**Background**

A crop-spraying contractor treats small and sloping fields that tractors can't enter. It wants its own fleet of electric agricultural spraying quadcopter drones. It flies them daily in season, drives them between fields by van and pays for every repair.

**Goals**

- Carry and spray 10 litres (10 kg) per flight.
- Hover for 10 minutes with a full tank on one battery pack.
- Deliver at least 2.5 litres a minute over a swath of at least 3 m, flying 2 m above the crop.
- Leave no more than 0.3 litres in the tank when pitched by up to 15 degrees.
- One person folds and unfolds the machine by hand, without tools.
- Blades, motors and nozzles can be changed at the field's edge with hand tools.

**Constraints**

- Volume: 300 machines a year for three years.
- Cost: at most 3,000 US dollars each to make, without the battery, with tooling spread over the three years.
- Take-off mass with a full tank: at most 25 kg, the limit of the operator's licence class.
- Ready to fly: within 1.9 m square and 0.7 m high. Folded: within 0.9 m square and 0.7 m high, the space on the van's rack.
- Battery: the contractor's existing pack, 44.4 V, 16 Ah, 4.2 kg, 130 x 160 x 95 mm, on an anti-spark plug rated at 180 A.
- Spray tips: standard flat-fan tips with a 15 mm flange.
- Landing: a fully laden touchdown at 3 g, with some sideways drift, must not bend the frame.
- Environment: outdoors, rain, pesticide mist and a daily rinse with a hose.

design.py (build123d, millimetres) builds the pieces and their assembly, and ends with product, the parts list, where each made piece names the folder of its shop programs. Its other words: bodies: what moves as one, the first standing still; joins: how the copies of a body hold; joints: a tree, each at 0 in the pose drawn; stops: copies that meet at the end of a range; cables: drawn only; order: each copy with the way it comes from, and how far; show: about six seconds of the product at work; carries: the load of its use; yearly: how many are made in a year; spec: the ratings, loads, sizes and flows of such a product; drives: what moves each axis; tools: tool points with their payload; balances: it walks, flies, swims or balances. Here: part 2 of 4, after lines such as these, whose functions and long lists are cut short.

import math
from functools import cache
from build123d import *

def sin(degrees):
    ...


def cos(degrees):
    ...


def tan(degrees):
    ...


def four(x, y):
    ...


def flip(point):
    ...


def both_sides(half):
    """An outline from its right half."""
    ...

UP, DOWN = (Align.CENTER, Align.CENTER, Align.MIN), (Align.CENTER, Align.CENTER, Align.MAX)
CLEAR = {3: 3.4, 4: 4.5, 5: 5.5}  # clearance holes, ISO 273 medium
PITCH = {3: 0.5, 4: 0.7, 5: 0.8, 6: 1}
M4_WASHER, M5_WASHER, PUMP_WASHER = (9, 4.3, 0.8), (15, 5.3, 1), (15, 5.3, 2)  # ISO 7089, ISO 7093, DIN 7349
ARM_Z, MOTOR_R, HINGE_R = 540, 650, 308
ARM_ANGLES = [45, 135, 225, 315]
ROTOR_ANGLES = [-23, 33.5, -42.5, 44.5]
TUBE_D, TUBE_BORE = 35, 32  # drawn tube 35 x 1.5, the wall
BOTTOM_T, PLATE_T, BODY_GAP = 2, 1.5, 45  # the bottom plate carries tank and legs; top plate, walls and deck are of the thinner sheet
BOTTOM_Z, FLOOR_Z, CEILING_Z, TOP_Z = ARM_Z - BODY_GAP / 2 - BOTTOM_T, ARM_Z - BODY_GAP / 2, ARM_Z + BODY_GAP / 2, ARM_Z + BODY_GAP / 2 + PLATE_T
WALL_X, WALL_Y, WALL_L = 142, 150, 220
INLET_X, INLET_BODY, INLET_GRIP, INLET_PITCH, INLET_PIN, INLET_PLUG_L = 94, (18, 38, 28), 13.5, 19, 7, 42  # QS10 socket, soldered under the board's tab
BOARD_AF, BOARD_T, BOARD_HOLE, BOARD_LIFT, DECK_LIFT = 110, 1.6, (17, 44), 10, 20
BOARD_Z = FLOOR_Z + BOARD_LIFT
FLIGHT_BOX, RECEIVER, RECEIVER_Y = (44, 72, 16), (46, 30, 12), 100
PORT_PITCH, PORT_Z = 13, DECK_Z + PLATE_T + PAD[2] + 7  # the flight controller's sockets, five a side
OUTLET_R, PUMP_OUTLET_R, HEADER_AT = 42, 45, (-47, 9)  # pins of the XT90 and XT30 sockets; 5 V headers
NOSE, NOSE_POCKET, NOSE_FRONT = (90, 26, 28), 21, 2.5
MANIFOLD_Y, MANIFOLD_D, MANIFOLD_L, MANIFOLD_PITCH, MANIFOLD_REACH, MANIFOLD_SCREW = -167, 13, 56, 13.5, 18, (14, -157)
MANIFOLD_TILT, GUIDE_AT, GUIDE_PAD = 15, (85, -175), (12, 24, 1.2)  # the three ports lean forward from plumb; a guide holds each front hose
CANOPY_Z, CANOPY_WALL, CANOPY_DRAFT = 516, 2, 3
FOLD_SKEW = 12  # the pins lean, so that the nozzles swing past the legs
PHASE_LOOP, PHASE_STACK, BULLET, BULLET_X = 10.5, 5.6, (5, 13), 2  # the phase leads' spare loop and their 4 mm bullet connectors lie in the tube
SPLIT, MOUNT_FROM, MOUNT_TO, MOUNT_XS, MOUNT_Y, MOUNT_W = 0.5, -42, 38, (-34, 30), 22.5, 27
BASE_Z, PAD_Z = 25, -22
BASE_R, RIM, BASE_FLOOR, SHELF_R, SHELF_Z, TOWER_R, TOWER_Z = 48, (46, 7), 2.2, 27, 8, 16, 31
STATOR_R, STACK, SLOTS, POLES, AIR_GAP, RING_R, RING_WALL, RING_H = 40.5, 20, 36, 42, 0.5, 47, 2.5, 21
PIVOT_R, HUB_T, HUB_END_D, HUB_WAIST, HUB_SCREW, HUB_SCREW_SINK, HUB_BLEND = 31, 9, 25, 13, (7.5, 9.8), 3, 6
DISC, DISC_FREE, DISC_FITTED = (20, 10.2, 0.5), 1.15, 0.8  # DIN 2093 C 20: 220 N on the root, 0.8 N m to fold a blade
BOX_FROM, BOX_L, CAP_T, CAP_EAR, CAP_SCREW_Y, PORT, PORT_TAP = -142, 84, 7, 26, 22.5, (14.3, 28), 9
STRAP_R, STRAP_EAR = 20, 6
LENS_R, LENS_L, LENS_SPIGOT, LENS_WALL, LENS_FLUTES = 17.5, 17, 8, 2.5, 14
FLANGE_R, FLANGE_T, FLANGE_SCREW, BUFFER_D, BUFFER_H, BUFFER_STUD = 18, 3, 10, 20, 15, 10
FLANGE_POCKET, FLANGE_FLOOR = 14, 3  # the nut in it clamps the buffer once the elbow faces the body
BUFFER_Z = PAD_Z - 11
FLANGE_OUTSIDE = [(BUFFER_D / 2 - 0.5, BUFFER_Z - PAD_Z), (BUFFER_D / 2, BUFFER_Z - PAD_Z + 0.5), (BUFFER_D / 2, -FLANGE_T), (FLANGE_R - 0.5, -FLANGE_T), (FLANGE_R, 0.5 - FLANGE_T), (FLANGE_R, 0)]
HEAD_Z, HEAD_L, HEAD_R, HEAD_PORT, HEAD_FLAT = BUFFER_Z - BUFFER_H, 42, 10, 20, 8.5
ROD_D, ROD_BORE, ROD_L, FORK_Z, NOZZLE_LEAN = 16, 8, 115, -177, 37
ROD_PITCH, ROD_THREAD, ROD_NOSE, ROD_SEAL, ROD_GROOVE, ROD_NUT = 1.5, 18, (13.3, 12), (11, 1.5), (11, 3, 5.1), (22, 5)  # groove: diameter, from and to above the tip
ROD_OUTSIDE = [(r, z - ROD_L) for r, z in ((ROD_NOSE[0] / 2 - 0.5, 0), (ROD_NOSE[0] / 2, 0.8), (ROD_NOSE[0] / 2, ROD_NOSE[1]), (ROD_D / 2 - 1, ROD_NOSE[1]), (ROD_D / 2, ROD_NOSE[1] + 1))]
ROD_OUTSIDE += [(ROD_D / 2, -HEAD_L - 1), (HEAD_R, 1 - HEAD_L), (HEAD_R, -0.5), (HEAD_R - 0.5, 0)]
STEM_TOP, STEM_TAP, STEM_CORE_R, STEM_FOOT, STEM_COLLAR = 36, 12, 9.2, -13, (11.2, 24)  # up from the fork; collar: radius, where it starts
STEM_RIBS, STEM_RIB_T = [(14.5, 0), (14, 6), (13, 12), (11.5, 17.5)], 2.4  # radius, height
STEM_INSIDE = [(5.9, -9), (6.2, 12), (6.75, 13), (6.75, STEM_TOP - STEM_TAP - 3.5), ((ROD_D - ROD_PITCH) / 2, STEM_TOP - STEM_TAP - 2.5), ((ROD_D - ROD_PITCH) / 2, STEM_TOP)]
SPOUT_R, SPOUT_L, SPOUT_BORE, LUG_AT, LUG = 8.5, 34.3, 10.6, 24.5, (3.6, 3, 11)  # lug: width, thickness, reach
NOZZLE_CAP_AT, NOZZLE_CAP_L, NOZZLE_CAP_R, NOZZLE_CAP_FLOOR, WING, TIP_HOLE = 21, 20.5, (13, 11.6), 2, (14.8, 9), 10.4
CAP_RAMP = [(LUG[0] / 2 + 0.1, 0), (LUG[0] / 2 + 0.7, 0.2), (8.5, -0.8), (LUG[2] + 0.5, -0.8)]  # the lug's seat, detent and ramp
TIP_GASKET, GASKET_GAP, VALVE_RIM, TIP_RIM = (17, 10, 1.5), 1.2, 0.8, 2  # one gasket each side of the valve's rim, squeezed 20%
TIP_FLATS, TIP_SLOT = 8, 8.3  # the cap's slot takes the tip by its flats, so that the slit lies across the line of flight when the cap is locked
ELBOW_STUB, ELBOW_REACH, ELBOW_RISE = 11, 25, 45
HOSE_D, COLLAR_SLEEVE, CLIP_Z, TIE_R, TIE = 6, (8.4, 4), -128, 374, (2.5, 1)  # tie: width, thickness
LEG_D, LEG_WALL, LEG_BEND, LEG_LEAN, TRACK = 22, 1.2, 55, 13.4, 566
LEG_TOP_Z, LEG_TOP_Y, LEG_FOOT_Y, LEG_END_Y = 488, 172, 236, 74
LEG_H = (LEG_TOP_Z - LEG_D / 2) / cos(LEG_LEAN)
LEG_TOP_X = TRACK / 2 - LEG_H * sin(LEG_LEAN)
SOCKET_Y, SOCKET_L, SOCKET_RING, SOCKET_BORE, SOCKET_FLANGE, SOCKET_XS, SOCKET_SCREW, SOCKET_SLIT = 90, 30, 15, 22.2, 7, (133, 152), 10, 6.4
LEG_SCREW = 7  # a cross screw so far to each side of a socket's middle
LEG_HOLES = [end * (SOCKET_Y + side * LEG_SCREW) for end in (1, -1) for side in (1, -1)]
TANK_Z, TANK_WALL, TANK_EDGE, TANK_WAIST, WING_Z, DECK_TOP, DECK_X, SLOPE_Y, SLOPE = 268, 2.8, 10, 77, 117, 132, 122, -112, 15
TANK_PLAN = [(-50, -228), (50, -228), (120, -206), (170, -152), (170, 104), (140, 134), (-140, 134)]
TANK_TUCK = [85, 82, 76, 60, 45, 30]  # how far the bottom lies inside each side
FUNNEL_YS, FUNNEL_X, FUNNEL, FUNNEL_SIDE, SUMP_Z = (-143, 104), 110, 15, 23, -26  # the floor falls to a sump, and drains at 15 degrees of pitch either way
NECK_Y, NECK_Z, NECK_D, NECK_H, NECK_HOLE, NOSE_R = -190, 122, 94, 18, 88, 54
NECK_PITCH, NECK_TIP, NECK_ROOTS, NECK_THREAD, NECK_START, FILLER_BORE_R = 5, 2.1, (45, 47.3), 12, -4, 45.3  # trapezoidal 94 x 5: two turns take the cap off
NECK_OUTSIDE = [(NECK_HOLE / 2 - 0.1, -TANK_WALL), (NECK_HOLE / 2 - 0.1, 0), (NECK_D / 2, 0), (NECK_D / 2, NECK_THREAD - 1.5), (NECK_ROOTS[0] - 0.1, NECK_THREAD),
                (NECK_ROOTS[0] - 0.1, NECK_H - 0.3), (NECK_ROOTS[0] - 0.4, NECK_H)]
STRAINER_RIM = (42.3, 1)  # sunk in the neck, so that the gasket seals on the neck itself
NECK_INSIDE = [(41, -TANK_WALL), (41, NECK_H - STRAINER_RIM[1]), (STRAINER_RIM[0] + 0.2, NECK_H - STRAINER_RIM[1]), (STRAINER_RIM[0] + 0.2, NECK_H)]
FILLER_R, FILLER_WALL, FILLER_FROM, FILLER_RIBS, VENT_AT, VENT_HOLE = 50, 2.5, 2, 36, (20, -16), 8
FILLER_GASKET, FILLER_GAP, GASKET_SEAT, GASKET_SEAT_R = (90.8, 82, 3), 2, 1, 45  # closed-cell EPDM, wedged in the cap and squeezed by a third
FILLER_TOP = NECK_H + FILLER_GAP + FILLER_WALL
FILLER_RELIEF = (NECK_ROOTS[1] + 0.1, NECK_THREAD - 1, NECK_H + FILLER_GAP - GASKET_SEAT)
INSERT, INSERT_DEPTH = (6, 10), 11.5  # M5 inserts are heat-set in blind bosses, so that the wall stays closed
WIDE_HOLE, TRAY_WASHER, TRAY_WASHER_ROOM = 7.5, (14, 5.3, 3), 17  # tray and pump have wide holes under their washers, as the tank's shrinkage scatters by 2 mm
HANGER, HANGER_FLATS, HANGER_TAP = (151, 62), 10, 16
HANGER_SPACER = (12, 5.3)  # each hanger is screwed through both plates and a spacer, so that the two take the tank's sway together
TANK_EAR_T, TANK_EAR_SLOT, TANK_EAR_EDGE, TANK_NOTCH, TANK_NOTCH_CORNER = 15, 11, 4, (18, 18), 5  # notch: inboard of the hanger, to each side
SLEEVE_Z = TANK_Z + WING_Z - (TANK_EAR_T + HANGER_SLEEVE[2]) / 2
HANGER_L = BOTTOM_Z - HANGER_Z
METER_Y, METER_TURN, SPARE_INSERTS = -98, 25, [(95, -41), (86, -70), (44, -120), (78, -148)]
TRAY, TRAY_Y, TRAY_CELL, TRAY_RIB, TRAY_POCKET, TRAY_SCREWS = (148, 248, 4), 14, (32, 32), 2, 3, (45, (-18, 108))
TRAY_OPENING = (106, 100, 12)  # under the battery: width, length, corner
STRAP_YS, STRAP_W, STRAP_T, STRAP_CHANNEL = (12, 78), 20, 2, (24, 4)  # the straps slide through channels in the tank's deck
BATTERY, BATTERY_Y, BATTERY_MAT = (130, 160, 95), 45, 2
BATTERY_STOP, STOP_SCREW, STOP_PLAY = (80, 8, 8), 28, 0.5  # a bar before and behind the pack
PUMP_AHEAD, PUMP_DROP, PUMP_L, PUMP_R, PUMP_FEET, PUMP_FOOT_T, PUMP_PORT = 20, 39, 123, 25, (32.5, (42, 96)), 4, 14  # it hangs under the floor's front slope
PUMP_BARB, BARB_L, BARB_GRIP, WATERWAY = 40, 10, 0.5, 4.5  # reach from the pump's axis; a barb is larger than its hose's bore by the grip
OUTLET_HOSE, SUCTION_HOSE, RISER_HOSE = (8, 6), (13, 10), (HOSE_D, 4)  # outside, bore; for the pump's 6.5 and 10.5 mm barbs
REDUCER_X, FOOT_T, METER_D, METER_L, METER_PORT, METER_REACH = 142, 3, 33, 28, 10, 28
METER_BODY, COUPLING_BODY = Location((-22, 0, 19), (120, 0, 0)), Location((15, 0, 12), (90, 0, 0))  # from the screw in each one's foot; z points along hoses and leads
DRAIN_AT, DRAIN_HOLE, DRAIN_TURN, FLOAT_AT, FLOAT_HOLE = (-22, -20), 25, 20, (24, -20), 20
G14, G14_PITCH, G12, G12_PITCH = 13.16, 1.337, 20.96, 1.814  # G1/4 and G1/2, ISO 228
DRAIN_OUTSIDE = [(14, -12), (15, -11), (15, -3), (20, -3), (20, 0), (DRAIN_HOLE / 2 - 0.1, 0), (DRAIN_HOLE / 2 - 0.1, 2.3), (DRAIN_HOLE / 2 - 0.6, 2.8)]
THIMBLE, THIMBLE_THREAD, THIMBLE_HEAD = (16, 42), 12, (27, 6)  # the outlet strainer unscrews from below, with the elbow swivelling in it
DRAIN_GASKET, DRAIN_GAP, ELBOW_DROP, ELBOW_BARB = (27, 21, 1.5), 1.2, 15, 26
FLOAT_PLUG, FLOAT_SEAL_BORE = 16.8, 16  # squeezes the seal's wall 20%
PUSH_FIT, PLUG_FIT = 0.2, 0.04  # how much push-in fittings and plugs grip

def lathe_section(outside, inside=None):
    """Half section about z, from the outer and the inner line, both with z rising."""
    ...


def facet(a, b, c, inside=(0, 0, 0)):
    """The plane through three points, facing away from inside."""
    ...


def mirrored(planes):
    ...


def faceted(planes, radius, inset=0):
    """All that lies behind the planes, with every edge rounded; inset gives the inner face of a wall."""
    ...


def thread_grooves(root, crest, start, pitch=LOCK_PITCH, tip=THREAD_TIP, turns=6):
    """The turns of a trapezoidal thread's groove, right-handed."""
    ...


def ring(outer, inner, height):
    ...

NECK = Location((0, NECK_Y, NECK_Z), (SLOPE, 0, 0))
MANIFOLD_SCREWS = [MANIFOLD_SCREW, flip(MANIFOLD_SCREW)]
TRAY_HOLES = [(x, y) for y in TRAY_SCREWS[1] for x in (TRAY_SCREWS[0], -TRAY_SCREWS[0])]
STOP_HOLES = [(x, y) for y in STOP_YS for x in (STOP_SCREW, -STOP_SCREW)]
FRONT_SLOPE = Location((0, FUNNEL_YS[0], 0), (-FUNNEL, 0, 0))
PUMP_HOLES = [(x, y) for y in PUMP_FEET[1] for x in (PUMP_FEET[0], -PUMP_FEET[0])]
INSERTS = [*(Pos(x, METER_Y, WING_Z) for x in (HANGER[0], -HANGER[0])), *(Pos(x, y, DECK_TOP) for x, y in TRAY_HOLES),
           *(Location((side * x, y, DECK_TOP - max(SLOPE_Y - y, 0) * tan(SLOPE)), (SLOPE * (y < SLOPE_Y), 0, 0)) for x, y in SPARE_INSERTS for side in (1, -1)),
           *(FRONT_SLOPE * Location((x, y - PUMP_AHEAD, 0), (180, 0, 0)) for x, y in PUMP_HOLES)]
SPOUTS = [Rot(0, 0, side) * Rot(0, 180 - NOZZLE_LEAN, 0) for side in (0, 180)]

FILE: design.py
def make_controller_strap():
    with BuildPart() as strap:
        with BuildSketch() as outline:
            Circle(STRAP_R)
            Rectangle(2 * CAP_EAR, 2 * (SPLIT + STRAP_EAR))
            fillet(outline.vertices().filter_by_position(Axis.X, -STRAP_R, STRAP_R), 1.6)
            Circle(TUBE_D / 2, mode=Mode.SUBTRACT)
            split(bisect_by=Plane.XZ.offset(SPLIT))
        extrude(amount=CAP_T)
        with Locations(*(Location((x, 0, CAP_T / 2), (90, 0, 0)) for x in (CAP_SCREW_Y, -CAP_SCREW_Y))):
            Cylinder(CLEAR[3] / 2, 20, mode=Mode.SUBTRACT)
    return strap.part


LENS_OUTSIDE = [(TUBE_BORE / 2 - 0.2, -LENS_SPIGOT), (TUBE_BORE / 2 - 0.05, 0), (LENS_R, 0), (LENS_R - 0.5, LENS_L - 2), (LENS_R - 2.5, LENS_L)]
LENS_INSIDE = [(TUBE_BORE / 2 - LENS_WALL, -LENS_SPIGOT), (TUBE_BORE / 2 - LENS_WALL - 0.3, LENS_L - 2.5), (0, LENS_L - 2.5), (0, LENS_L)]


def make_lamp_lens():
    with BuildPart() as lens:
        revolve(lathe_section(LENS_OUTSIDE, LENS_INSIDE), Axis.Z)
        with Locations((0, 0, 2)):
            with PolarLocations(LENS_R + 1, LENS_FLUTES):
                Cone(2.2, 2.9, LENS_L, align=UP, mode=Mode.SUBTRACT)
    return lens.part


# ---------------------------------------------------------------- drop rods


def make_rod_flange():
    with BuildPart() as flange:
        revolve(lathe_section(FLANGE_OUTSIDE), Axis.Z)
        CounterBoreHole(CLEAR[5] / 2, FLANGE_POCKET / 2, PAD_Z - BUFFER_Z - FLANGE_FLOOR)
        with Locations(*four(FLANGE_SCREW, FLANGE_SCREW)):
            Hole(CLEAR[3] / 2)
    return flange.part


def make_drop_rod():
    with BuildPart() as rod:
        revolve(lathe_section(ROD_OUTSIDE), Axis.Z)
        Cylinder(2.5, BUFFER_STUD + 2, align=DOWN, mode=Mode.SUBTRACT)
        with Locations((0, 0, -ROD_L)):
            Cylinder(ROD_BORE / 2, ROD_L - HEAD_PORT, align=UP, mode=Mode.SUBTRACT)
        with Locations((0, 0, ROD_GROOVE[1] - ROD_L)):
            add(ring(ROD_D, ROD_GROOVE[0], ROD_GROOVE[2] - ROD_GROOVE[1]), mode=Mode.SUBTRACT)
        with Locations(Location((-HEAD_FLAT, 0, -HEAD_PORT), (0, -90, 0))):
            Box(14, 2 * HEAD_R, 5, align=UP, mode=Mode.SUBTRACT)
            Cylinder(3, HEAD_FLAT, align=DOWN, mode=Mode.SUBTRACT)
    return rod.part


def spout_bore():
    return lathe_section([(SPOUT_BORE / 2 - 0.25, 3), (SPOUT_BORE / 2 + 0.05, SPOUT_L)])


def nozzle_moulding():
    """Ribbed stem and two spouts, which part in the plane of the fork."""
    collar_r, collar_z = STEM_COLLAR
    with BuildPart(mode=Mode.PRIVATE) as spout:
        Cylinder(SPOUT_R, SPOUT_L, align=UP)
        chamfer(spout.faces().sort_by(Axis.Z)[-1].edges(), 0.5)
        with BuildSketch(Plane.XZ):
            with Locations((0, LUG_AT + LUG[1] / 2)):
                Rectangle(*(side + 2 * SPOUT_R * tan(1) for side in LUG[:2]))
        extrude(amount=LUG[2], both=True, taper=1)
    with BuildPart(mode=Mode.PRIVATE) as body:
        revolve(lathe_section([(STEM_CORE_R - 4, STEM_FOOT), (STEM_CORE_R, STEM_FOOT + 4), (STEM_CORE_R, collar_z - 1), (collar_r, collar_z),
                               (collar_r, STEM_TOP - 0.6), (collar_r - 0.6, STEM_TOP)]), Axis.Z)
        for r, z in STEM_RIBS:
            revolve(lathe_section([(r, z - STEM_RIB_T / 2), (r, z + STEM_RIB_T / 2)], [(STEM_CORE_R - 1, z - STEM_RIB_T / 2 - 0.4), (STEM_CORE_R - 1, z + STEM_RIB_T / 2 + 0.4)]), Axis.Z)
        with Locations(*SPOUTS):
            add(spout.part)
        revolve(lathe_section(STEM_INSIDE), Axis.Z, mode=Mode.SUBTRACT)
        for place in SPOUTS:
            revolve(place * spout_bore(), Axis.Z.located(place), mode=Mode.SUBTRACT)
    return body.part


def make_nozzle_body():
    with BuildPart() as body:
        add(nozzle_moulding())
        with Locations((0, 0, STEM_TOP)):
            Cylinder(ROD_D / 2, STEM_TAP, align=DOWN, mode=Mode.SUBTRACT)
    return body.part


def cap_room():
    """Inside of the nozzle cap, with the two ways in for the lugs."""
    with BuildPart(mode=Mode.PRIVATE) as room:
        Cone(SPOUT_R + 0.35, SPOUT_R + 0.15, NOZZLE_CAP_L - NOZZLE_CAP_FLOOR, align=UP)
        with BuildSketch():
            Rectangle(2 * LUG[2] + 2, LUG[0] + 1)
        extrude(amount=LUG_AT - NOZZLE_CAP_AT + LUG[1] + 0.3, taper=1)
    return room.part


def cap_window():
    """The quarter turn of one lug: up the ramp, over the detent and into its seat."""
    with BuildPart(mode=Mode.PRIVATE) as window:
        with BuildSketch(Plane.XZ):
            with Locations((0, LUG_AT - NOZZLE_CAP_AT)):
                Polygon(flip(CAP_RAMP[0]), *CAP_RAMP, (CAP_RAMP[-1][0], LUG[1] + 0.3), (-CAP_RAMP[0][0], LUG[1] + 0.3), align=None)
        extrude(amount=4 * WING[0], dir=(0, 1, 0))
    return window.part


def make_nozzle_cap():
    """Quarter-turn cap for tips with the usual 15 mm flange; z runs from its mouth to the tip."""
    with BuildPart() as cap:
        Cone(*NOZZLE_CAP_R, NOZZLE_CAP_L, align=UP)
        chamfer(cap.faces().sort_by(Axis.Z)[-1].edges(), 1.2)
        with BuildSketch():
            RectangleRounded(2 * WING[0], WING[1], 2)
        extrude(amount=LUG_AT - NOZZLE_CAP_AT + LUG[1] + 3, taper=2)
        with BuildSketch():
            RectangleRounded(2 * WING[0] - 0.8, 3.4, 1.2)
        extrude(amount=NOZZLE_CAP_L - 3, taper=1)
        add(cap_room(), mode=Mode.SUBTRACT)
        for side in (0, 180):
            add(Rot(0, 0, side) * cap_window(), mode=Mode.SUBTRACT)
        with BuildSketch():
            Circle(TIP_HOLE / 2)
            Rectangle(TIP_HOLE, TIP_SLOT, mode=Mode.INTERSECT)
        extrude(amount=NOZZLE_CAP_L, mode=Mode.SUBTRACT)
    return cap.part


# ---------------------------------------------------------------- legs and tank


def make_leg_frame():
    """Lies in XY with the skid along x; the two ends face each other at the top."""
    with BuildPart() as frame:
        with BuildLine() as path:
            FilletPolyline(*both_sides([(LEG_END_Y, LEG_H), (LEG_TOP_Y, LEG_H), (LEG_FOOT_Y, 0)]), radius=LEG_BEND)
        with BuildSketch(Plane((LEG_END_Y, LEG_H, 0), z_dir=(1, 0, 0))):
            Circle(LEG_D / 2)
            Circle(LEG_D / 2 - LEG_WALL, mode=Mode.SUBTRACT)
        sweep(path=path.line)
        with Locations(*(Location((x, LEG_H, 0), (90 + LEG_LEAN, 0, 0)) for x in LEG_HOLES)):
            Cylinder(2.1, 2 * LEG_D, mode=Mode.SUBTRACT)
    return frame.part


def make_leg_socket():
    """The leg runs along z through the origin; +y is up and +x outboard."""
    top, inner = BOTTOM_Z - LEG_TOP_Z, SOCKET_XS[0] - LEG_TOP_X - 6
    with BuildPart() as socket:
        with BuildSketch() as outline:
            Circle(SOCKET_RING)
            Polygon((inner, top), (inner, top - SOCKET_FLANGE), (-26, top - SOCKET_FLANGE), (-10, 0), (7, 0), (7, top), align=None)
            fillet([v for v in outline.vertices() if -30 < v.X < 10 and 0 < v.Y < top - 1], 4.5)
            with Locations((0, 0.6 - SOCKET_RING)):
                Rectangle(20, 2, align=(Align.CENTER, Align.MAX), mode=Mode.SUBTRACT)
            Circle(SOCKET_BORE / 2, mode=Mode.SUBTRACT)
            Rectangle(2 * SOCKET_RING, SOCKET_SLIT, align=(Align.MIN, Align.CENTER), mode=Mode.SUBTRACT)  # the cross screws draw it shut on the leg
        extrude(amount=SOCKET_L / 2, both=True)
        for z in (SOCKET_SCREW, -SOCKET_SCREW):
            with Locations(Location((SOCKET_XS[0] - LEG_TOP_X, top, z), (-90, 0, 0))):
                Cylinder(CLEAR[4] / 2, SOCKET_FLANGE, align=DOWN, mode=Mode.SUBTRACT)
            with Locations(Location((SOCKET_XS[1] - LEG_TOP_X, top, z), (-90, 0, 0))):
                Cylinder(2, 12, align=DOWN, mode=Mode.SUBTRACT)
        with Locations(*(Location((0, 0, z), (-90, 0, 0)) for z in (LEG_SCREW, -LEG_SCREW))):
            Cylinder(2, top, align=UP, mode=Mode.SUBTRACT)
            Cylinder(CLEAR[4] / 2, top, align=DOWN, mode=Mode.SUBTRACT)
    return socket.part


def tank_nose(inset):
    """The boss under the filler."""
    with BuildPart(mode=Mode.PRIVATE) as nose:
        with BuildSketch(Plane.XZ) as section:
            Polygon(*both_sides([(22, -58), (NOSE_R, -30), (NOSE_R, 0)]), align=None)
            fillet(section.vertices().filter_by_position(Axis.Y, -60, -20), TANK_EDGE)
            fillet([v for v in section.vertices() if abs(v.X) > NOSE_R - 0.1 and v.Y > -1], 6)
            if inset:
                offset(amount=-inset)
            split(bisect_by=Plane.YZ)
        revolve(axis=Axis.Z)
    return NECK * nose.part


@cache
def insert_pin(grow):
    """The blind hole of an insert; with grow, the boss round it."""
    with BuildPart(mode=Mode.PRIVATE) as pin:
        with Locations((0, 0, 1)):
            Cylinder(INSERT[0] / 2 + grow, INSERT_DEPTH + 1 + grow, align=DOWN)
        fillet(pin.faces().sort_by(Axis.Z)[0].edges(), 1 + grow)
    return pin.part


def ear_notch(grow):
    """The room under an ear and the slot through it, about the hanger's axis and open toward +x."""
    inboard, half = TANK_NOTCH
    with BuildPart(mode=Mode.PRIVATE) as notch:
        with Locations((-inboard - grow, 0, WING_Z - TANK_EAR_T + grow)):
            Box(4 * inboard, 2 * (half + grow), WING_Z, align=(Align.MIN, Align.CENTER, Align.MAX))
        fillet(notch.edges(), TANK_NOTCH_CORNER + grow)
        with BuildSketch(Plane.XY.offset(TANK_WAIST)):
            with Locations((15, 0)):
                SlotCenterToCenter(30, TANK_EAR_SLOT + 2 * grow)
        extrude(amount=DECK_TOP - TANK_WAIST)
    return notch.part


@cache
def tank_skin(inset):
    """The tank as a solid; with inset, the room inside it."""
    middle, sides, tucks = (0, 0, 60), [], []
    for a, b, tuck in zip(TANK_PLAN, TANK_PLAN[1:], TANK_TUCK):
        a, b = Vector(*a, TANK_WAIST), Vector(*b, TANK_WAIST)
        inward = Vector(0, 0, 1).cross(b - a).normalized()
        sides.append(facet(a, b, a + inward * tan(3) + Vector(0, 0, 1), middle))
        tucks.append(facet(a, b, a + inward * tuck - Vector(0, 0, TANK_WAIST), middle))
    slope = (0, -sin(SLOPE), cos(SLOPE))
    floor = [*(Plane((0, y, 0), z_dir=(0, math.copysign(sin(FUNNEL), y), -cos(FUNNEL))) for y in FUNNEL_YS), Plane((FUNNEL_X, 0, 0), z_dir=(sin(FUNNEL_SIDE), 0, -cos(FUNNEL_SIDE))),
             Plane((0, 0, SUMP_Z), z_dir=(0, 0, -1))]
    belly = [*sides, *tucks, *floor, Plane.XY.offset(WING_Z), Plane((0, SLOPE_Y, WING_Z), z_dir=slope)]
    deck = [*(side.offset(-4) for side in sides), Plane((DECK_X, 0, DECK_TOP), z_dir=(sin(50), 0, cos(50))), Plane((0, 0, TANK_WAIST - 4), z_dir=(0, 0, -1)),
            *(tuck.offset(-4) for tuck in tucks), Plane.XY.offset(DECK_TOP), Plane((0, SLOPE_Y, DECK_TOP), z_dir=slope)]
    channel = [Plane((0, 0, -STRAP_CHANNEL[1]), z_dir=(0, 0, -1)), Plane.XY.offset(20),
               *(Plane((0, side * STRAP_CHANNEL[0] / 2, -STRAP_CHANNEL[1]), z_dir=(0, side * sin(35), -cos(35))) for side in (1, -1))]
    with BuildPart(mode=Mode.PRIVATE) as skin:
        add(faceted(mirrored(belly), TANK_EDGE, inset))
        add(faceted(mirrored(deck), TANK_EDGE, inset))
        add(tank_nose(inset))
        with Locations(*((0, y, DECK_TOP) for y in STRAP_YS)):
            add(faceted(channel, TANK_NOTCH_CORNER, -inset), mode=Mode.SUBTRACT)
        with Locations(*(Location((x, y, 0), (0, 0, 180 * (x < 0))) for x, y in four(*HANGER))):
            add(ear_notch(inset), mode=Mode.SUBTRACT)
        fillet(skin.edges(Select.NEW), TANK_EAR_EDGE - inset)
        with Locations(*INSERTS):
            add(insert_pin(inset), mode=Mode.SUBTRACT)
    return skin.part


def make_tank():
    with BuildPart() as tank:
        add(tank_skin(0))
        add(tank_skin(TANK_WALL), mode=Mode.SUBTRACT)
        foot = (NECK.inverse() * Pos(0, SLOPE_Y, DECK_TOP)).position.Z - TANK_WALL
        with Locations(NECK * Pos(0, 1, foot - 0.2)):  # the melt rounds off under the boss's foot
            Cone(NOSE_R - TANK_WALL + 0.9, NOSE_R - TANK_WALL - 2.1, 3, align=UP, mode=Mode.SUBTRACT)
        with Locations(NECK):
            Cylinder(NECK_HOLE / 2, 8, mode=Mode.SUBTRACT)
        for place, d in ((DRAIN_AT, DRAIN_HOLE), (FLOAT_AT, FLOAT_HOLE)):
            with Locations((*place, SUMP_Z)):
                Cylinder(d / 2, 8, mode=Mode.SUBTRACT)
    return tank.part

def make_filler_neck():
    with BuildPart() as neck:
        revolve(lathe_section(NECK_OUTSIDE, NECK_INSIDE), Axis.Z)
        for groove in thread_grooves(NECK_ROOTS[0], NECK_D / 2 + 0.3, NECK_START - NECK_PITCH / 2, NECK_PITCH, NECK_TIP, 5):
            add(groove, mode=Mode.SUBTRACT)
    return neck.part


def filler_moulding():
    roof = FILLER_TOP - FILLER_WALL
    with BuildPart(mode=Mode.PRIVATE) as cap:
        revolve(lathe_section([(FILLER_R, FILLER_FROM), (FILLER_R - 0.4, FILLER_TOP + 0.8), (FILLER_R - 6, FILLER_TOP + 0.8), (FILLER_R - 9, FILLER_TOP)]), Axis.Z)
        fillet(cap.edges().filter_by(GeomType.CIRCLE).group_by(Axis.Z)[-1].sort_by(SortBy.RADIUS)[-1], 3)
        with Locations((0, 0, FILLER_FROM)):
            with PolarLocations(FILLER_R - 0.7, FILLER_RIBS):
                Cone(1.7, 1.1, FILLER_TOP - FILLER_FROM - 4, align=UP)
        revolve(lathe_section([(FILLER_BORE_R + 1.2, FILLER_FROM), (FILLER_BORE_R, FILLER_FROM + 1.2), (GASKET_SEAT_R, roof)]), Axis.Z, mode=Mode.SUBTRACT)
        with Locations(VENT_AT):
            Hole(VENT_HOLE / 2)
    return cap.part


def make_filler_cap():
    relief_r, low, high = FILLER_RELIEF
    with BuildPart() as cap:
        add(filler_moulding())
        revolve(lathe_section([(FILLER_BORE_R, FILLER_FROM), (FILLER_BORE_R, low), (relief_r, low), (relief_r, high)]), Axis.Z, mode=Mode.SUBTRACT)
        for groove in thread_grooves(NECK_ROOTS[1], FILLER_BORE_R - 0.3, NECK_START, NECK_PITCH, NECK_TIP, 4):
            add(groove, mode=Mode.SUBTRACT)
    return cap.part


def make_filler_gasket():
    return ring(*FILLER_GASKET)


def make_tank_outlet():
    with BuildPart() as outlet:
        revolve(lathe_section(DRAIN_OUTSIDE), Axis.Z)
        Hole(G12 / 2)
    return outlet.part


def make_tank_hanger():
    with BuildPart() as hanger:
        with BuildSketch():
            RegularPolygon(HANGER_FLATS / 2, 6, major_radius=False)
        extrude(amount=HANGER_L)
        with Locations((0, 0, HANGER_TAP / 2), (0, 0, HANGER_L - HANGER_TAP / 2)):
            Cylinder(2.5, HANGER_TAP, mode=Mode.SUBTRACT)
    return hanger.part


def make_battery_tray():
    """The part ahead of the battery is pocketed between crossed ribs."""
    diagonal = math.degrees(math.atan2(TRAY_CELL[1], TRAY_CELL[0] + TRAY_RIB))
    with BuildPart() as tray:
        with BuildSketch():
            with Locations((0, TRAY_Y)):
                RectangleRounded(*TRAY[:2], 3)
            with Locations(*((side * (BATTERY[0] / 2 + 1), y) for y in STRAP_YS for side in (1, -1))):
                SlotCenterToCenter(STRAP_W + 1, 4, rotation=90, mode=Mode.SUBTRACT)
            with Locations((0, BATTERY_Y)):
                RectangleRounded(*TRAY_OPENING, mode=Mode.SUBTRACT)
        extrude(amount=TRAY[2])
        with BuildSketch(Plane.XY.offset(TRAY[2])) as pockets:
            with Locations((0, TRAY_Y - TRAY[1] / 2 + TRAY_CELL[1] + 3)):
                with GridLocations(TRAY_CELL[0] + TRAY_RIB, TRAY_CELL[1], 4, 2):
                    Rectangle(TRAY_CELL[0], TRAY_CELL[1] - TRAY_RIB)
                with Locations((0, 0)):
                    for way in (1, -1):
                        with Locations((way * (TRAY_CELL[0] + TRAY_RIB), 0)):
                            with Locations((-way * (TRAY_CELL[0] + TRAY_RIB) / 2, TRAY_CELL[1] / 2)):
                                Rectangle(48, TRAY_RIB, rotation=-way * diagonal, mode=Mode.SUBTRACT)
                            with Locations((-way * (TRAY_CELL[0] + TRAY_RIB) / 2, -TRAY_CELL[1] / 2)):
                                Rectangle(48, TRAY_RIB, rotation=way * diagonal, mode=Mode.SUBTRACT)
            offset(amount=-2.2, kind=Kind.INTERSECTION)
            offset(amount=2.2)
        extrude(amount=-TRAY_POCKET, mode=Mode.SUBTRACT)
        with Locations(*((x, y, TRAY[2]) for x, y in TRAY_HOLES)):
            CounterBoreHole(WIDE_HOLE / 2, TRAY_WASHER_ROOM / 2, TRAY_WASHER[2])
        with Locations(*(Location((x, y, 0), (180, 0, 0)) for x, y in STOP_HOLES)):
            CounterSinkHole(CLEAR[4] / 2, 4.48, counter_sink_angle=90)
    return tray.part


def make_battery_stop():
    with BuildPart() as stop:
        Box(*BATTERY_STOP, align=UP)
        with GridLocations(2 * STOP_SCREW, 0, 2, 1):
            Hole(2)
    return stop.part


# ---------------------------------------------------------------- bought parts


def make_button_screw(d, length):
    """ISO 7380."""
    with BuildPart() as screw:
        revolve(lathe_section([(0.38 * d, -length), (d / 2, 0.12 * d - length), (d / 2, 0), (0.95 * d, 0), (0.95 * d, 0.08 * d), (0.86 * d, 0.22 * d), (0.39 * d, 0.55 * d)]), Axis.Z)
        with BuildSketch(Plane.XY.offset(0.55 * d)):
            RegularPolygon(0.31 * d, 6, major_radius=False)
        extrude(amount=-0.35 * d, mode=Mode.SUBTRACT)
    return screw.part


def make_cap_screw(d, length):
    """ISO 4762."""
    head = {3: 5.5, 4: 7, 5: 8.5}[d] / 2
    with BuildPart() as screw:
        revolve(lathe_section([(0.38 * d, -length), (d / 2, 0.12 * d - length), (d / 2, 0), (head, 0), (head, 0.9 * d), (head - 0.1 * d, d)]), Axis.Z)
        with BuildSketch(Plane.XY.offset(d)):
            RegularPolygon(0.4 * d, 6, major_radius=False)
        extrude(amount=-0.55 * d, mode=Mode.SUBTRACT)
    return screw.part


def make_countersunk_screw(d, length):
    """ISO 10642."""
    with BuildPart() as screw:
        revolve(lathe_section([(0.4 * d, -length), (d / 2, 0.1 * d - length), (d / 2, -0.62 * d), (1.12 * d, 0)]), Axis.Z)
        with BuildSketch():
            RegularPolygon(0.3 * d, 6, major_radius=False)
        extrude(amount=-0.44 * d, mode=Mode.SUBTRACT)
    return screw.part


def make_lock_nut(d):
    """ISO 10511."""
    flats, body, height = {3: (5.5, 2.4, 4), 5: (8, 4.7, 6.2)}[d]
    with BuildPart() as nut:
        with BuildSketch():
            RegularPolygon(flats / 2, 6, major_radius=False)
        extrude(amount=body)
        with Locations((0, 0, body)):
            Cone(0.47 * flats, 0.4 * flats, height - body, align=UP)
        Hole(d / 2)
    return nut.part


def make_nut(d, flats, height):
    with BuildPart() as nut:
        with BuildSketch():
            RegularPolygon(flats / 2, 6, major_radius=False)
        extrude(amount=height)
        Hole(d / 2)
    return nut.part


def make_dowel(d, length):
    with BuildPart() as pin:
        Cylinder(d / 2, length, align=UP)
        chamfer(pin.edges().filter_by(GeomType.CIRCLE), 0.4)
    return pin.part


def make_hanger_spacer():
    """Its chamfers lead it in between the plates."""
    with BuildPart() as spacer:
        Cylinder(HANGER_SPACER[0] / 2, BODY_GAP, align=UP)
        chamfer(spacer.edges().filter_by(GeomType.CIRCLE), 0.5)
        Hole(HANGER_SPACER[1] / 2)
    return spacer.part


def make_tank_insert():
    with BuildPart() as insert:
        Cylinder(INSERT[0] / 2, INSERT[1], align=DOWN)
        Hole(2.5)
    return insert.part


def make_countersunk_washer():
    outer, inner, height = TRAY_WASHER
    with BuildPart() as washer:
        Cylinder(outer / 2, height, align=DOWN)
        CounterSinkHole(inner / 2, 5.6, counter_sink_angle=90)
    return washer.part


def make_disc_spring():
    """As it is before it is pressed."""
    outer, inner, thick = DISC
    with BuildPart() as disc:
        revolve(lathe_section([(outer / 2, 0), (outer / 2, thick)], [(inner / 2, DISC_FREE - thick), (inner / 2, DISC_FREE)]), Axis.Z)
    return disc.part


def make_o_ring(bore, cord):
    with BuildPart() as o_ring:
        Torus((bore + cord) / 2, cord / 2)
    return o_ring.part


def hexagon_bar(length):
    """5.5 across flats, with turned ends."""
    with BuildPart(mode=Mode.PRIVATE) as bar:
        Cylinder(0.59 * 5.5, length, align=UP)
        chamfer(bar.edges().filter_by(GeomType.CIRCLE), 0.08 * 5.5)
        with BuildSketch():
            RegularPolygon(5.5 / 2, 6, major_radius=False, rotation=30)
        extrude(amount=length, mode=Mode.INTERSECT)
    return bar.part


def make_board_standoff():
    with BuildPart() as standoff:
        add(hexagon_bar(BOARD_LIFT))
        Hole(1.5)
    return standoff.part


def make_deck_standoff():
    with BuildPart() as standoff:
        add(hexagon_bar(DECK_LIFT))
        with Locations((0, 0, DECK_LIFT)):
            Cylinder(1.5, 6, align=DOWN, mode=Mode.SUBTRACT)
        Cylinder(1.5 - 0.65 * PITCH[3], 0.75, align=DOWN)  # undercut
        with Locations((0, 0, -0.75)):
            Cylinder(1.5, 5.25, align=DOWN)
        chamfer(standoff.edges().group_by(Axis.Z)[0], 0.3)
    return standoff.part


def make_block(size, radius):
    with BuildPart() as block:
        Box(*size, align=UP)
        fillet(block.edges().filter_by(Axis.Z), radius)
    return block.part


def make_grommet(hole, panel):
    with BuildPart() as grommet:
        r = hole / 2
        revolve(lathe_section([(r, -1.6), (r + 1.2, -0.6), (r + 1.2, 0), (r, 0), (r, panel), (r + 2, panel), (r + 2, panel + 1.6)], [(r - 2, -1.6), (r - 2, panel + 1.6)]), Axis.Z)
    return grommet.part


def make_lead_bush(d, length):
    """Lines a hole for leads; its flange lies on z = 0."""
    with BuildPart() as bush:
        revolve(lathe_section([(d / 2, -length), (d / 2, 0), (d / 2 + 0.6, 0), (d / 2 + 0.6, 0.8)], [(d / 2 - 1, -length), (d / 2 - 1, 0.8)]), Axis.Z)
    return bush.part


def make_board_socket(size, less=0):
    """XT90PW or XT30PW, lying on the board with its pins at the origin and its mouth toward +x."""
    width, height, length = size
    with BuildPart() as socket:
        Box(length, width, height, align=(Align.MIN, Align.CENTER, Align.MIN))
        with Locations((0, 0, 0.9)):
            Box(2 * length, width - 1.9 - less, height - 1.7, align=(Align.MIN, Align.CENTER, Align.MIN))
    return socket.part


def make_lead_plug(size):
    width, height, length = size
    with BuildPart() as plug:
        with Locations((length, 0, 0.1)):
            Box(2 * length, width, height - 0.1, align=(Align.MIN, Align.CENTER, Align.MIN))
        add(make_board_socket(size, PLUG_FIT), mode=Mode.SUBTRACT)
    return plug.part


def make_bullet_plug():
    """Sleeved; its pin stands on z = 0."""
    with BuildPart() as plug:
        Cylinder(BULLET[0] / 2, BULLET[1], align=DOWN)
        Cylinder(2, BULLET[1] - 5, align=UP)
    return plug.part


def make_bullet_socket():
    with BuildPart() as socket:
        Cylinder(BULLET[0] / 2, BULLET[1], align=UP)
        Cylinder(2 - PLUG_FIT / 2, BULLET[1] - 4, align=UP, mode=Mode.SUBTRACT)
    return socket.part


def make_battery_socket():
    """Hangs from z = 0, with its pins through the board."""
    with BuildPart() as socket:
        with Locations((0, 0, -INLET_BODY[2])):
            add(make_block(INLET_BODY, 4))
        with GridLocations(0, INLET_PITCH, 1, 2):
            Cylinder(INLET_PIN / 2, BOARD_T + 2.5, align=UP)
    return socket.part


def make_battery_plug():
    """Its mouth lies on z = 0."""
    with BuildPart() as plug:
        with Locations((0, 0, -INLET_PLUG_L)):
            add(make_block((INLET_BODY[0] + 3, INLET_BODY[1] + 3, INLET_PLUG_L), 5.5))
        with Locations((0, 0, -INLET_GRIP)):
            add(make_block([side - PLUG_FIT for side in INLET_BODY], 4), mode=Mode.SUBTRACT)
    return plug.part


def make_flight_controller():
    with BuildPart() as case:
        add(make_block(FLIGHT_BOX, 5))
        chamfer(case.faces().sort_by(Axis.Z)[-1].edges(), 1.5)
        with Locations((0, 0, 7)):  # keyed sockets
            with GridLocations(FLIGHT_BOX[0], PORT_PITCH, 2, 5):
                Box(6, 10, 5, mode=Mode.SUBTRACT)
    return case.part


def make_satellite_receiver():
    """Hangs from z = 0: patch antenna, board and compass."""
    with BuildPart() as receiver:
        Box(25, 25, 5, align=DOWN)
        with Locations((0, 0, -5)):
            Cylinder(21, 1.6, align=DOWN)
            Box(16, 12, 4, align=DOWN)
    return receiver.part


def make_nose_module(lens_d):
    """A lamp or the camera: its lens stands in the front of the nose bar."""
    with BuildPart() as module:
        Cylinder(NOSE_POCKET / 2 - 0.1, 12, align=DOWN)
        Cylinder(lens_d / 2 - 0.1, NOSE_FRONT + 0.5, align=UP)
        fillet(module.faces().sort_by(Axis.Z)[-1].edges(), 1)
    return module.part


MANIFOLD_PORTS = [*(Rot(0, side, 0) * Pos(0, 0, MANIFOLD_L / 2) for side in (90, -90)), *(Pos(k * MANIFOLD_PITCH, 0, 0) * Rot(180 - MANIFOLD_TILT, 0, 0) * Pos(0, 0, MANIFOLD_REACH) for k in (-1, 0, 1))]


def make_manifold():
    with BuildPart() as manifold:
        Cylinder(MANIFOLD_D / 2, MANIFOLD_L, rotation=(0, 90, 0))
        Box(2 * MANIFOLD_SCREW[0] + 9, MANIFOLD_SCREW[1] - MANIFOLD_Y + 4, MANIFOLD_D, align=(Align.CENTER, Align.MIN, Align.CENTER))
        with Locations(*MANIFOLD_PORTS[2:]):
            Cylinder(MANIFOLD_D / 2 - 0.5, MANIFOLD_REACH, align=DOWN)
        with Locations(*MANIFOLD_PORTS):
            Cylinder(2.2, MANIFOLD_REACH, align=DOWN, mode=Mode.SUBTRACT)
            Cylinder(HOSE_D / 2, 12, align=DOWN, mode=Mode.SUBTRACT)
        with Locations(*MANIFOLD_PORTS[:2]):
            Cylinder(COLLAR_SLEEVE[0] / 2, COLLAR_SLEEVE[1], align=DOWN, mode=Mode.SUBTRACT)
        Cylinder(2.6, MANIFOLD_L, rotation=(0, 90, 0), mode=Mode.SUBTRACT)
        with Locations(*((x, y - MANIFOLD_Y) for x, y in MANIFOLD_SCREWS)):
            Hole(CLEAR[3] / 2)
    return manifold.part


def make_release_collar():
    with BuildPart() as collar:
        Cylinder(5.75, 2.5, align=UP)
        Cylinder(COLLAR_SLEEVE[0] / 2, COLLAR_SLEEVE[1], align=DOWN)
        Hole((HOSE_D - PUSH_FIT) / 2)
    return collar.part


def make_hose_clip():
    """Snaps round the drop rod; the eye stands on +x."""
    with BuildPart() as clip:
        with BuildSketch():
            Circle(ROD_D / 2 + 1.2)
            with Locations((ROD_D / 2 + 4.5, 0)):
                Circle(4.2)
                Circle(3, mode=Mode.SUBTRACT)
            Circle(ROD_D / 2, mode=Mode.SUBTRACT)
            with Locations((-ROD_D / 2, 0)):
                Rectangle(8, 9, mode=Mode.SUBTRACT)
        extrude(amount=5)
    return clip.part


def make_hose_guide():
    """Hangs from z = 0 by its pad; the hose runs along x through the eye below the origin."""
    with BuildPart() as guide:
        with Locations((0, -HOSE_D / 2)):
            Box(*GUIDE_PAD, align=(Align.CENTER, Align.MIN, Align.MAX))
        with Locations(Location((0, 0, -MANIFOLD_D / 2), (0, 90, 0))):
            Cylinder(HOSE_D / 2 + 1.3, 5)
            Box(MANIFOLD_D / 2, 2.5, 5, align=(Align.MAX, Align.CENTER, Align.CENTER))
            Cylinder(HOSE_D / 2 + 0.2, 5, mode=Mode.SUBTRACT)
    return guide.part


def make_hose_tie():
    """Round the arm tube and the hose below it, which lies on +x."""
    with BuildPart() as tie:
        with BuildSketch():
            for grow, mode in ((TIE[1], Mode.ADD), (0, Mode.SUBTRACT)):
                tube, hose = TUBE_D / 2 + grow, HOSE_D / 2 + grow
                lean = math.degrees(math.asin((TUBE_D - HOSE_D) / (TUBE_D + HOSE_D)))
                flank = [(tube * sin(lean), tube * cos(lean)), ((TUBE_D + HOSE_D) / 2 + hose * sin(lean), hose * cos(lean))]
                with BuildSketch(mode=mode):
                    Circle(tube)
                    Polygon(*flank[::-1], *((x, -y) for x, y in flank), align=None)
                    with Locations(((TUBE_D + HOSE_D) / 2, 0)):
                        Circle(hose)
        extrude(amount=TIE[0] / 2, both=True)
        with Locations((TUBE_D / 2 + HOSE_D + TIE[1] / 2, 0)):
            Box(4, 5, 4.7, align=(Align.MIN, Align.CENTER, Align.CENTER))
    return tie.part


def make_stator_core():
    with BuildPart() as core:
        with BuildSketch():
            Circle(29.5)
            with PolarLocations(35, SLOTS):
                Rectangle(12, 2.4)
            with BuildSketch(mode=Mode.ADD):
                Circle(STATOR_R + 1)
                Circle(STATOR_R - 1.2, mode=Mode.SUBTRACT)
                with PolarLocations(STATOR_R, SLOTS, 180 / SLOTS):
                    Rectangle(4, 1.6, mode=Mode.SUBTRACT)
            Circle(STATOR_R, mode=Mode.INTERSECT)
            Circle(TOWER_R + 0.03, mode=Mode.SUBTRACT)
            with PolarLocations(22.7, 10):
                Circle(4, mode=Mode.SUBTRACT)
        extrude(amount=STACK)
    return core.part


def make_stator_windings():
    with BuildPart() as windings:
        with Locations((0, 0, STACK / 2)):
            with PolarLocations(34.6, SLOTS):
                Box(8.4, 5, STACK + 5.6)
                Box(8.4, 2.5, STACK + 0.1, mode=Mode.SUBTRACT)
        with Locations((0, 0, -3.4)):
            add(ring(66, 60, 2))  # the links between the coils
    return windings.part


def make_magnet_ring():
    with BuildPart() as rotor:
        add(ring(2 * RING_R, 2 * (RING_R - RING_WALL), RING_H))
        with PolarLocations(STATOR_R + AIR_GAP, POLES):
            Box(RING_R - STATOR_R - AIR_GAP - 1, 5, STACK, align=(Align.MIN, Align.CENTER, Align.MIN))
    return rotor.part


def make_speed_controller():
    """Hangs from z = 0 by its heat spreader: six transistors, the board and two capacitors."""
    with BuildPart() as controller:
        Box(BOX_L - 12, 26, 1.5, align=DOWN)
        with Locations((4, 0, -1.5)):
            with GridLocations(18, 13, 3, 2):
                Box(11, 9.5, 2.3, align=DOWN)
        with Locations((0, 0, -3.8)):
            Box(BOX_L - 6, 29, 1.6, align=DOWN)
        with Locations((0, 5.2, -10.3), (0, -5.2, -10.3)):
            Cylinder(5, 24, rotation=(0, 90, 0))
    return controller.part


def make_tip_lamp():
    with BuildPart() as lamp:
        Cylinder(TUBE_BORE / 2 - LENS_WALL - 0.1, 2, align=UP)
        with Locations((0, 0, 2)):
            with PolarLocations(7, 3):
                Box(5, 5, 1.6, align=UP)
        with Locations((8.5, 0)):
            Box(4.5, 6, 5, align=DOWN)  # keyed socket
    return lamp.part


def make_buffer_plate():
    with BuildPart() as plate:
        Cylinder(BUFFER_D / 2, 1.5, align=UP)
        Cylinder(2.5, BUFFER_STUD, align=DOWN)
        chamfer(plate.faces().sort_by(Axis.Z)[0].edges(), 0.5)
    return plate.part


def make_buffer_rubber():
    with BuildPart() as rubber:
        revolve(lathe_section([(BUFFER_D / 2, 1.5), (BUFFER_D / 2 - 1, 4), (BUFFER_D / 2 - 1, BUFFER_H - 4), (BUFFER_D / 2, BUFFER_H - 1.5)]), Axis.Z)
    return rubber.part


ELBOW_MOUTH = Pos(0, 0, ELBOW_STUB) * Rot(0, ELBOW_RISE, 0) * Pos(0, 0, ELBOW_REACH)


def make_rod_elbow():
    with BuildPart() as elbow:
        Cylinder(3, 5, align=DOWN)
        with BuildSketch():
            RegularPolygon(5, 6, major_radius=False)
        extrude(amount=4)
        Cylinder(4.6, ELBOW_STUB, align=UP)
        with Locations((0, 0, ELBOW_STUB)):
            Sphere(6, rotation=(90, 0, 0))
        with Locations(ELBOW_MOUTH):
            Cylinder(5.8, ELBOW_REACH, align=DOWN)
            Cylinder(1.8, ELBOW_REACH + 1, align=DOWN, mode=Mode.SUBTRACT)
            Cylinder(3.1, 14, align=DOWN, mode=Mode.SUBTRACT)
            Cylinder(COLLAR_SLEEVE[0] / 2, COLLAR_SLEEVE[1], align=DOWN, mode=Mode.SUBTRACT)
        with Locations((0, 0, ELBOW_STUB + 1)):
            Cylinder(1.6, ELBOW_STUB + 6, align=DOWN, mode=Mode.SUBTRACT)
    return elbow.part


def make_drip_valve():
    with BuildPart() as valve:
        revolve(lathe_section([(4.5, -19), (4.8, 0), (7.5, 0), (7.5, VALVE_RIM)], [(2, -19), (2, VALVE_RIM)]), Axis.Z)
    return valve.part


def make_spray_tip():
    with BuildPart() as tip:
        revolve(lathe_section([(7.5, 0), (7.5, TIP_RIM), (5, TIP_RIM), (4.8, 7), (3.8, 8)], [(2.5, 0), (2.5, 4), (0.6, 6), (0.6, 8)]), Axis.Z)
        with Locations((0, 0, 8)):
            Box(12, 1.4, 3, mode=Mode.SUBTRACT)  # the fan opens along x
        with Locations((0, 0, TIP_RIM)):
            with GridLocations(0, TIP_FLATS + 2, 1, 2):
                Box(12, 2, 8, align=UP, mode=Mode.SUBTRACT)
    return tip.part


def make_filler_strainer():
    with BuildPart() as basket:
        revolve(lathe_section([(26, -38), (40.5, 0), (STRAINER_RIM[0], 0), STRAINER_RIM], [(24, -38), (24, -37), (25.3, -37), (39.8, STRAINER_RIM[1])]), Axis.Z)
        with Locations((0, 0, -38)):
            Cylinder(25, 1, align=UP)
            with GridLocations(8, 8, 5, 5):
                Box(5, 5, 4, mode=Mode.SUBTRACT)
    return basket.part


def make_cap_vent():
    with BuildPart() as vent:
        with BuildSketch():
            Circle(10)
            with Locations((10, 0)):
                RectangleRounded(12, 7, 2)
        extrude(amount=3)
        r = VENT_HOLE / 2
        revolve(lathe_section([(r - 1, -FILLER_WALL - 3), (r + 0.8, -FILLER_WALL), (r + 0.3, -FILLER_WALL), (r + 0.3, 0)]), Axis.Z)
        Hole(0.6)
    return vent.part


def make_outlet_strainer():
    """Its hexagon lies under z = 0."""
    r, height = THIMBLE[0] / 2, THIMBLE[1]
    with BuildPart() as thimble:
        with BuildSketch():
            RegularPolygon(THIMBLE_HEAD[0] / 2, 6, major_radius=False)
        extrude(amount=-THIMBLE_HEAD[1])
        revolve(lathe_section([(G12 / 2, 0), (G12 / 2, THIMBLE_THREAD), (r, THIMBLE_THREAD), (r, height)]), Axis.Z)
        revolve(lathe_section([(G14 / 2, -THIMBLE_HEAD[1]), (G14 / 2, 4), (r - 1, 4), (r - 1, height - 1)]), Axis.Z, mode=Mode.SUBTRACT)
        with Locations((0, 0, THIMBLE_THREAD + 14.5)):
            with Locations((0, 0, -9), (0, 0, 0), (0, 0, 9)):
                Box(20, 7, 7, mode=Mode.SUBTRACT)
    return thimble.part


def make_outlet_elbow():
    """The thread points to -z and the hose tail along +x."""
    tail = barb(SUCTION_HOSE, ELBOW_BARB)
    with BuildPart() as elbow:
        Cylinder(G14 / 2, 7, align=DOWN)
        with BuildSketch():
            RegularPolygon(8.5, 6, major_radius=False)
        extrude(amount=5.5)
        Cylinder(7.5, ELBOW_DROP + 7.5, align=UP)
        with Locations(Location((0, 0, ELBOW_DROP), (0, 90, 0))):
            add(tail)
            Cylinder(3.8, ELBOW_BARB, align=UP, mode=Mode.SUBTRACT)
        with Locations((0, 0, ELBOW_DROP + 4.5)):
            Cylinder(4.2, 2 * ELBOW_DROP, align=DOWN, mode=Mode.SUBTRACT)
    return elbow.part


def make_float_seal():
    with BuildPart() as seal:
        r = FLOAT_HOLE / 2
        revolve(lathe_section([(r + 3, -2), (r + 3, 0), (r, 0), (r, TANK_WALL), (r + 0.8, TANK_WALL), (r - 0.5, 5)], [(FLOAT_SEAL_BORE / 2, -2), (FLOAT_SEAL_BORE / 2, 5)]), Axis.Z)
    return seal.part


def make_float_switch():
    with BuildPart() as switch:
        r = FLOAT_PLUG / 2
        revolve(lathe_section([(4, -10), (4, -5), (r + 3, -5), (r + 3, -2), (r, -2), (r, 5), (r + 0.4, 5), (r - 1, 7), (4, 7), (4, 10), (r - 1, 10), (r - 1, 26), (4, 26), (4, 36)]), Axis.Z)
    return switch.part


def barb(hose, reach):
    """A hose tail along z, ending at reach."""
    with BuildPart(mode=Mode.PRIVATE) as tail:
        Cylinder((hose[1] + BARB_GRIP) / 2, reach, align=UP)
        chamfer(tail.faces().sort_by(Axis.Z)[-1].edges(), 0.3)
    return tail.part


def screw_foot(reach):
    """A lug with its screw at the origin, reaching along x."""
    with BuildPart(mode=Mode.PRIVATE) as foot:
        with BuildSketch():
            with Locations((reach / 2, 0)):
                SlotCenterToCenter(abs(reach), 13)
        extrude(amount=FOOT_T)
        Hole(CLEAR[5] / 2)
    return foot.part


METER_TAILS = [METER_BODY * Pos(x, 0, 0) for x in (METER_PORT, -METER_PORT)]


def make_flow_meter():
    tail, foot = barb(SUCTION_HOSE, METER_REACH), screw_foot(METER_BODY.position.X)
    with BuildPart() as meter:
        with Locations(METER_BODY):
            Cylinder(METER_D / 2, METER_L)
        chamfer(meter.edges().filter_by(GeomType.CIRCLE), 1)
        add(foot)
        with Locations(*METER_TAILS):
            add(tail)
            Cylinder(WATERWAY / 2, METER_REACH, align=UP, mode=Mode.SUBTRACT)
        with Locations(METER_BODY):
            Cylinder(METER_D / 2 - 3, METER_L - 8, mode=Mode.SUBTRACT)  # the turbine's chamber
    return meter.part


def make_pump_coupling():
    """Sealed four-pin coupling on its foot."""
    foot = screw_foot(COUPLING_BODY.position.X)
    with BuildPart() as socket:
        add(foot)
        with Locations(COUPLING_BODY):
            Cylinder(8, 30)
            Cylinder(9.5, 12)
    return socket.part


HEAD_SCREW_AT, HEAD_SCREW_L = (PUMP_R - 1, 3, 0), 5
HEAD_SCREWS = [Location(p, (90, 0, 0)) for p in (HEAD_SCREW_AT, flip(HEAD_SCREW_AT))]


def make_pump():
    """The head's face is at y = 0 and the motor lies behind it along +y; the feet are on top."""
    with BuildPart() as pump:
        with BuildSketch(Plane.XZ):
            RectangleRounded(2 * PUMP_R - 2, 2 * PUMP_R - 2, 19)
        extrude(amount=-36)
        fillet(pump.faces().sort_by(Axis.Y)[0].edges(), 4)
        with Locations(Location((0, 36, 0), (-90, 0, 0))):
            Cylinder(PUMP_R + 1, PUMP_L - 36, align=UP)
            with Locations((0, 0, 10)):
                Cylinder(19.5, 66, align=UP, mode=Mode.SUBTRACT)
            with Locations((0, 0, 2)):
                Cylinder(4.02, 82, align=UP, mode=Mode.SUBTRACT)  # the journals' seats
            with Locations((0, 14, 70)):
                Cylinder(1, PUMP_L, align=UP, mode=Mode.SUBTRACT)  # breather
        for side, hose in ((-90, SUCTION_HOSE), (90, OUTLET_HOSE)):
            add(Location((0, PUMP_PORT, 0), (0, side, 0)) * barb(hose, PUMP_BARB))
        with Locations(*HEAD_SCREWS):
            Cylinder(4.5, HEAD_SCREW_L + 2, align=DOWN)
            Cylinder(2.9, 10, align=UP, mode=Mode.SUBTRACT)
            Cylinder(1.5, HEAD_SCREW_L + 1, align=DOWN, mode=Mode.SUBTRACT)
        with Locations((0, PUMP_PORT, 0)):
            Cylinder(WATERWAY / 2, 2 * PUMP_BARB, rotation=(0, 90, 0), mode=Mode.SUBTRACT)
            Cylinder(16, 8, rotation=(90, 0, 0), mode=Mode.SUBTRACT)  # the diaphragm's chamber
        with Locations((0, sum(PUMP_FEET[1]) / 2, PUMP_DROP)):
            Box(2 * PUMP_FEET[0] + PUMP_WASHER[0], PUMP_FEET[1][1] - PUMP_FEET[1][0] + PUMP_WASHER[0], PUMP_FOOT_T, align=DOWN)
        with Locations((21, 52, PUMP_DROP), (-21, 52, PUMP_DROP)):
            Box(5, 96, PUMP_DROP - 10, align=DOWN)
        with Locations(*PUMP_HOLES):
            Hole(WIDE_HOLE / 2)
    return pump.part


def make_pump_rotor():
    """Bell and eccentric, shut in the pump."""
    with BuildPart() as rotor:
        with Locations(Location((0, 46.1, 0), (-90, 0, 0))):
            Cylinder(18.9, 40, align=UP)
            with Locations((0, 0, -8)):
                Cylinder(4, 81.8, align=UP)
            with Locations((1.5, 0, 48)):
                Cylinder(11, 8, align=UP)
    return rotor.part


def make_hose(size, start, end, *between):
    """Straight for twice the length of a barb at each end; start and end are places with z pointing into the hose."""
    (a, b), (d, c) = ([(place * Pos(0, 0, z)).position for z in (0, 2 * BARB_L)] for place in (start, end))
    with BuildPart() as hose:
        with BuildLine() as path:
            Line(a, b)
            Spline(b, *between, c, tangents=[(b - a).normalized(), (d - c).normalized()], tangent_scalars=(1, 1))
            Line(c, d)
        with BuildSketch(Plane(start)):
            Circle(size[0] / 2)
            Circle(size[1] / 2, mode=Mode.SUBTRACT)
        sweep(path=path.line)
    return hose.part


def make_ear_clamp(hose):
    with BuildPart() as clamp:
        add(ring(hose[0] + 0.6, hose[0] - 0.4, 5))
        with Locations((hose[0] / 2, 0)):
            Box(2.5, 4, 5, align=(Align.MIN, Align.CENTER, Align.MIN))
    return clamp.part


def make_hose_reducer():
    wide, narrow = (OUTLET_HOSE[0] - PUSH_FIT) / 2, (HOSE_D - PUSH_FIT) / 2
    with BuildPart() as reducer:
        revolve(lathe_section([(7.5, -18), (7.5, -4), (5.5, -2), (5.5, 2), (6.3, 4), (6.3, 16)], [(wide, -18), (wide, -5), (2, -5), (2, 2), (narrow, 2), (narrow, 16)]), Axis.Z)
        with Locations((0, 0, 16)):
            Cylinder(COLLAR_SLEEVE[0] / 2, COLLAR_SLEEVE[1], align=DOWN, mode=Mode.SUBTRACT)
    return reducer.part


def make_battery():
    with BuildPart() as pack:
        Box(*BATTERY, align=UP)
        fillet(pack.edges().filter_by(Axis.Y), 5)
    return pack.part


def make_battery_strap():
    height = BATTERY[2] + BATTERY_MAT + TRAY[2]
    with BuildPart() as strap:
        with BuildSketch(Plane.XZ):
            with Locations((0, height / 2)):
                Rectangle(BATTERY[0] + 2 * STRAP_T, height + 2 * STRAP_T)
                Rectangle(BATTERY[0], height, mode=Mode.SUBTRACT)
        extrude(amount=STRAP_W / 2, both=True)
    return strap.part


# ---------------------------------------------------------------- places

OVER = Rot(180, 0, 0)
ALONG = Rot(0, 90, 0)  # lays a piece's z along the arm
ARMS = [Rot(0, 0, angle) * Pos(0, 0, ARM_Z) for angle in ARM_ANGLES]
SKEWED = [arm * Rot(-FOLD_SKEW if k % 2 else FOLD_SKEW, 0, 0) for k, arm in enumerate(ARMS)]
HINGES = [arm * Pos(HINGE_R, 0, 0) * ALONG for arm in SKEWED]
PODS = [arm * Pos(MOTOR_R, 0, 0) for arm in ARMS]
MOTORS = [pod * Pos(0, 0, BASE_Z) for pod in PODS]
ROTORS = [pod * Rot(0, 0, turn - angle) for pod, turn, angle in zip(PODS, ROTOR_ANGLES, ARM_ANGLES)]
PIVOTS = [rotor * Rot(0, 0, side) * Pos(PIVOT_R, 0, 0) for rotor in ROTORS for side in (0, 180)]
CAPS = [pod * Pos(x, 0, 0) * Rot(0, 0, side) * Rot(90, 0, 0) for pod in PODS for x, side in ((BOX_FROM, -90), (BOX_FROM + BOX_L, 90))]
FORKS = [pod * Pos(0, 0, FORK_Z) * Rot(0, 0, -angle) for pod, angle in zip(PODS, ARM_ANGLES)]  # the fans spread across the line of flight
NOZZLES = [fork * spout for fork in FORKS for spout in SPOUTS]
ELBOWS = [pod * Pos(-HEAD_FLAT, 0, HEAD_Z - HEAD_PORT) * Rot(0, -90, 0) for pod in PODS]
BUFFERS = [pod * Pos(0, 0, HEAD_Z) for pod in PODS]
BULLETS = [pod * Pos(BULLET_X, PHASE_LOOP, level * PHASE_STACK) * ALONG for pod in PODS for level in (-1, 0, 1)]
LEGS = [Rot(0, 0, side) * Pos(TRACK / 2, 0, LEG_D / 2) * Rot(0, -LEG_LEAN, 0) * Rot(0, 0, 90) * Rot(90, 0, 0) for side in (0, 180)]
SOCKETS = [Rot(0, 0, side) * Pos(LEG_TOP_X, y, LEG_TOP_Z) * Rot(90, 0, 0) for side in (0, 180) for y in (SOCKET_Y, -SOCKET_Y)]
WALLS = [Rot(0, 0, side) * Pos(0, PLATE_T / 2 - reach, ARM_Z) * Rot(90, 0, 0) for side, reach in ((0, WALL_Y), (90, WALL_X), (180, WALL_Y), (270, WALL_X))]
NOSE_BAR = WALLS[0] * Pos(0, 0, PLATE_T)
OUTLETS = [Rot(0, 0, angle) * Pos(OUTLET_R, 0, BOARD_Z + BOARD_T) for angle in ARM_ANGLES]
PUMP_OUTLET = Rot(0, 0, -90) * Pos(PUMP_OUTLET_R, 0, BOARD_Z + BOARD_T)
MANIFOLD = Pos(0, MANIFOLD_Y, BOTTOM_Z - MANIFOLD_D / 2)
CANOPY, TANK = Pos(0, 0, CANOPY_Z), Pos(0, 0, TANK_Z)

FILLER, DRAIN, FLOAT, PUMP = TANK * NECK, TANK * Pos(*DRAIN_AT, SUMP_Z), TANK * Pos(*FLOAT_AT, SUMP_Z), TANK * FRONT_SLOPE * Pos(0, -PUMP_AHEAD, -PUMP_DROP)
PUMP_IN, PUMP_OUT = (PUMP * Pos(0, PUMP_PORT, 0) * Rot(0, side, 0) for side in (-90, 90))
REDUCER = PUMP_OUT * Pos(0, 0, REDUCER_X)
METER, COUPLING = TANK * Pos(-HANGER[0], METER_Y, WING_Z) * Rot(0, 0, -METER_TURN), TANK * Pos(HANGER[0], METER_Y, WING_Z)
STRAINER = DRAIN * Pos(0, 0, DRAIN_OUTSIDE[0][1] - DRAIN_GAP)
DRAIN_ELBOW = STRAINER * Pos(0, 0, -THIMBLE_HEAD[1]) * Rot(0, 0, DRAIN_TURN) * Rot(0, 180, 0)
INLET_MOUTH = Pos(INLET_X, 0, BOARD_Z - INLET_BODY[2] + INLET_GRIP)
HANGER_FEET = [Pos(*p, SLEEVE_Z) for p in four(*HANGER)]
# hoses: their two ends and the points that they hang through; the suction hoses kink at a radius of 41, and keep to 60
SUCTION_ENDS = [DRAIN_ELBOW * Pos(ELBOW_BARB - BARB_L, 0, ELBOW_DROP) * ALONG, *(METER * tail * Pos(0, 0, METER_REACH - BARB_L) for tail in METER_TAILS), PUMP_IN * Pos(0, 0, PUMP_BARB - BARB_L)]
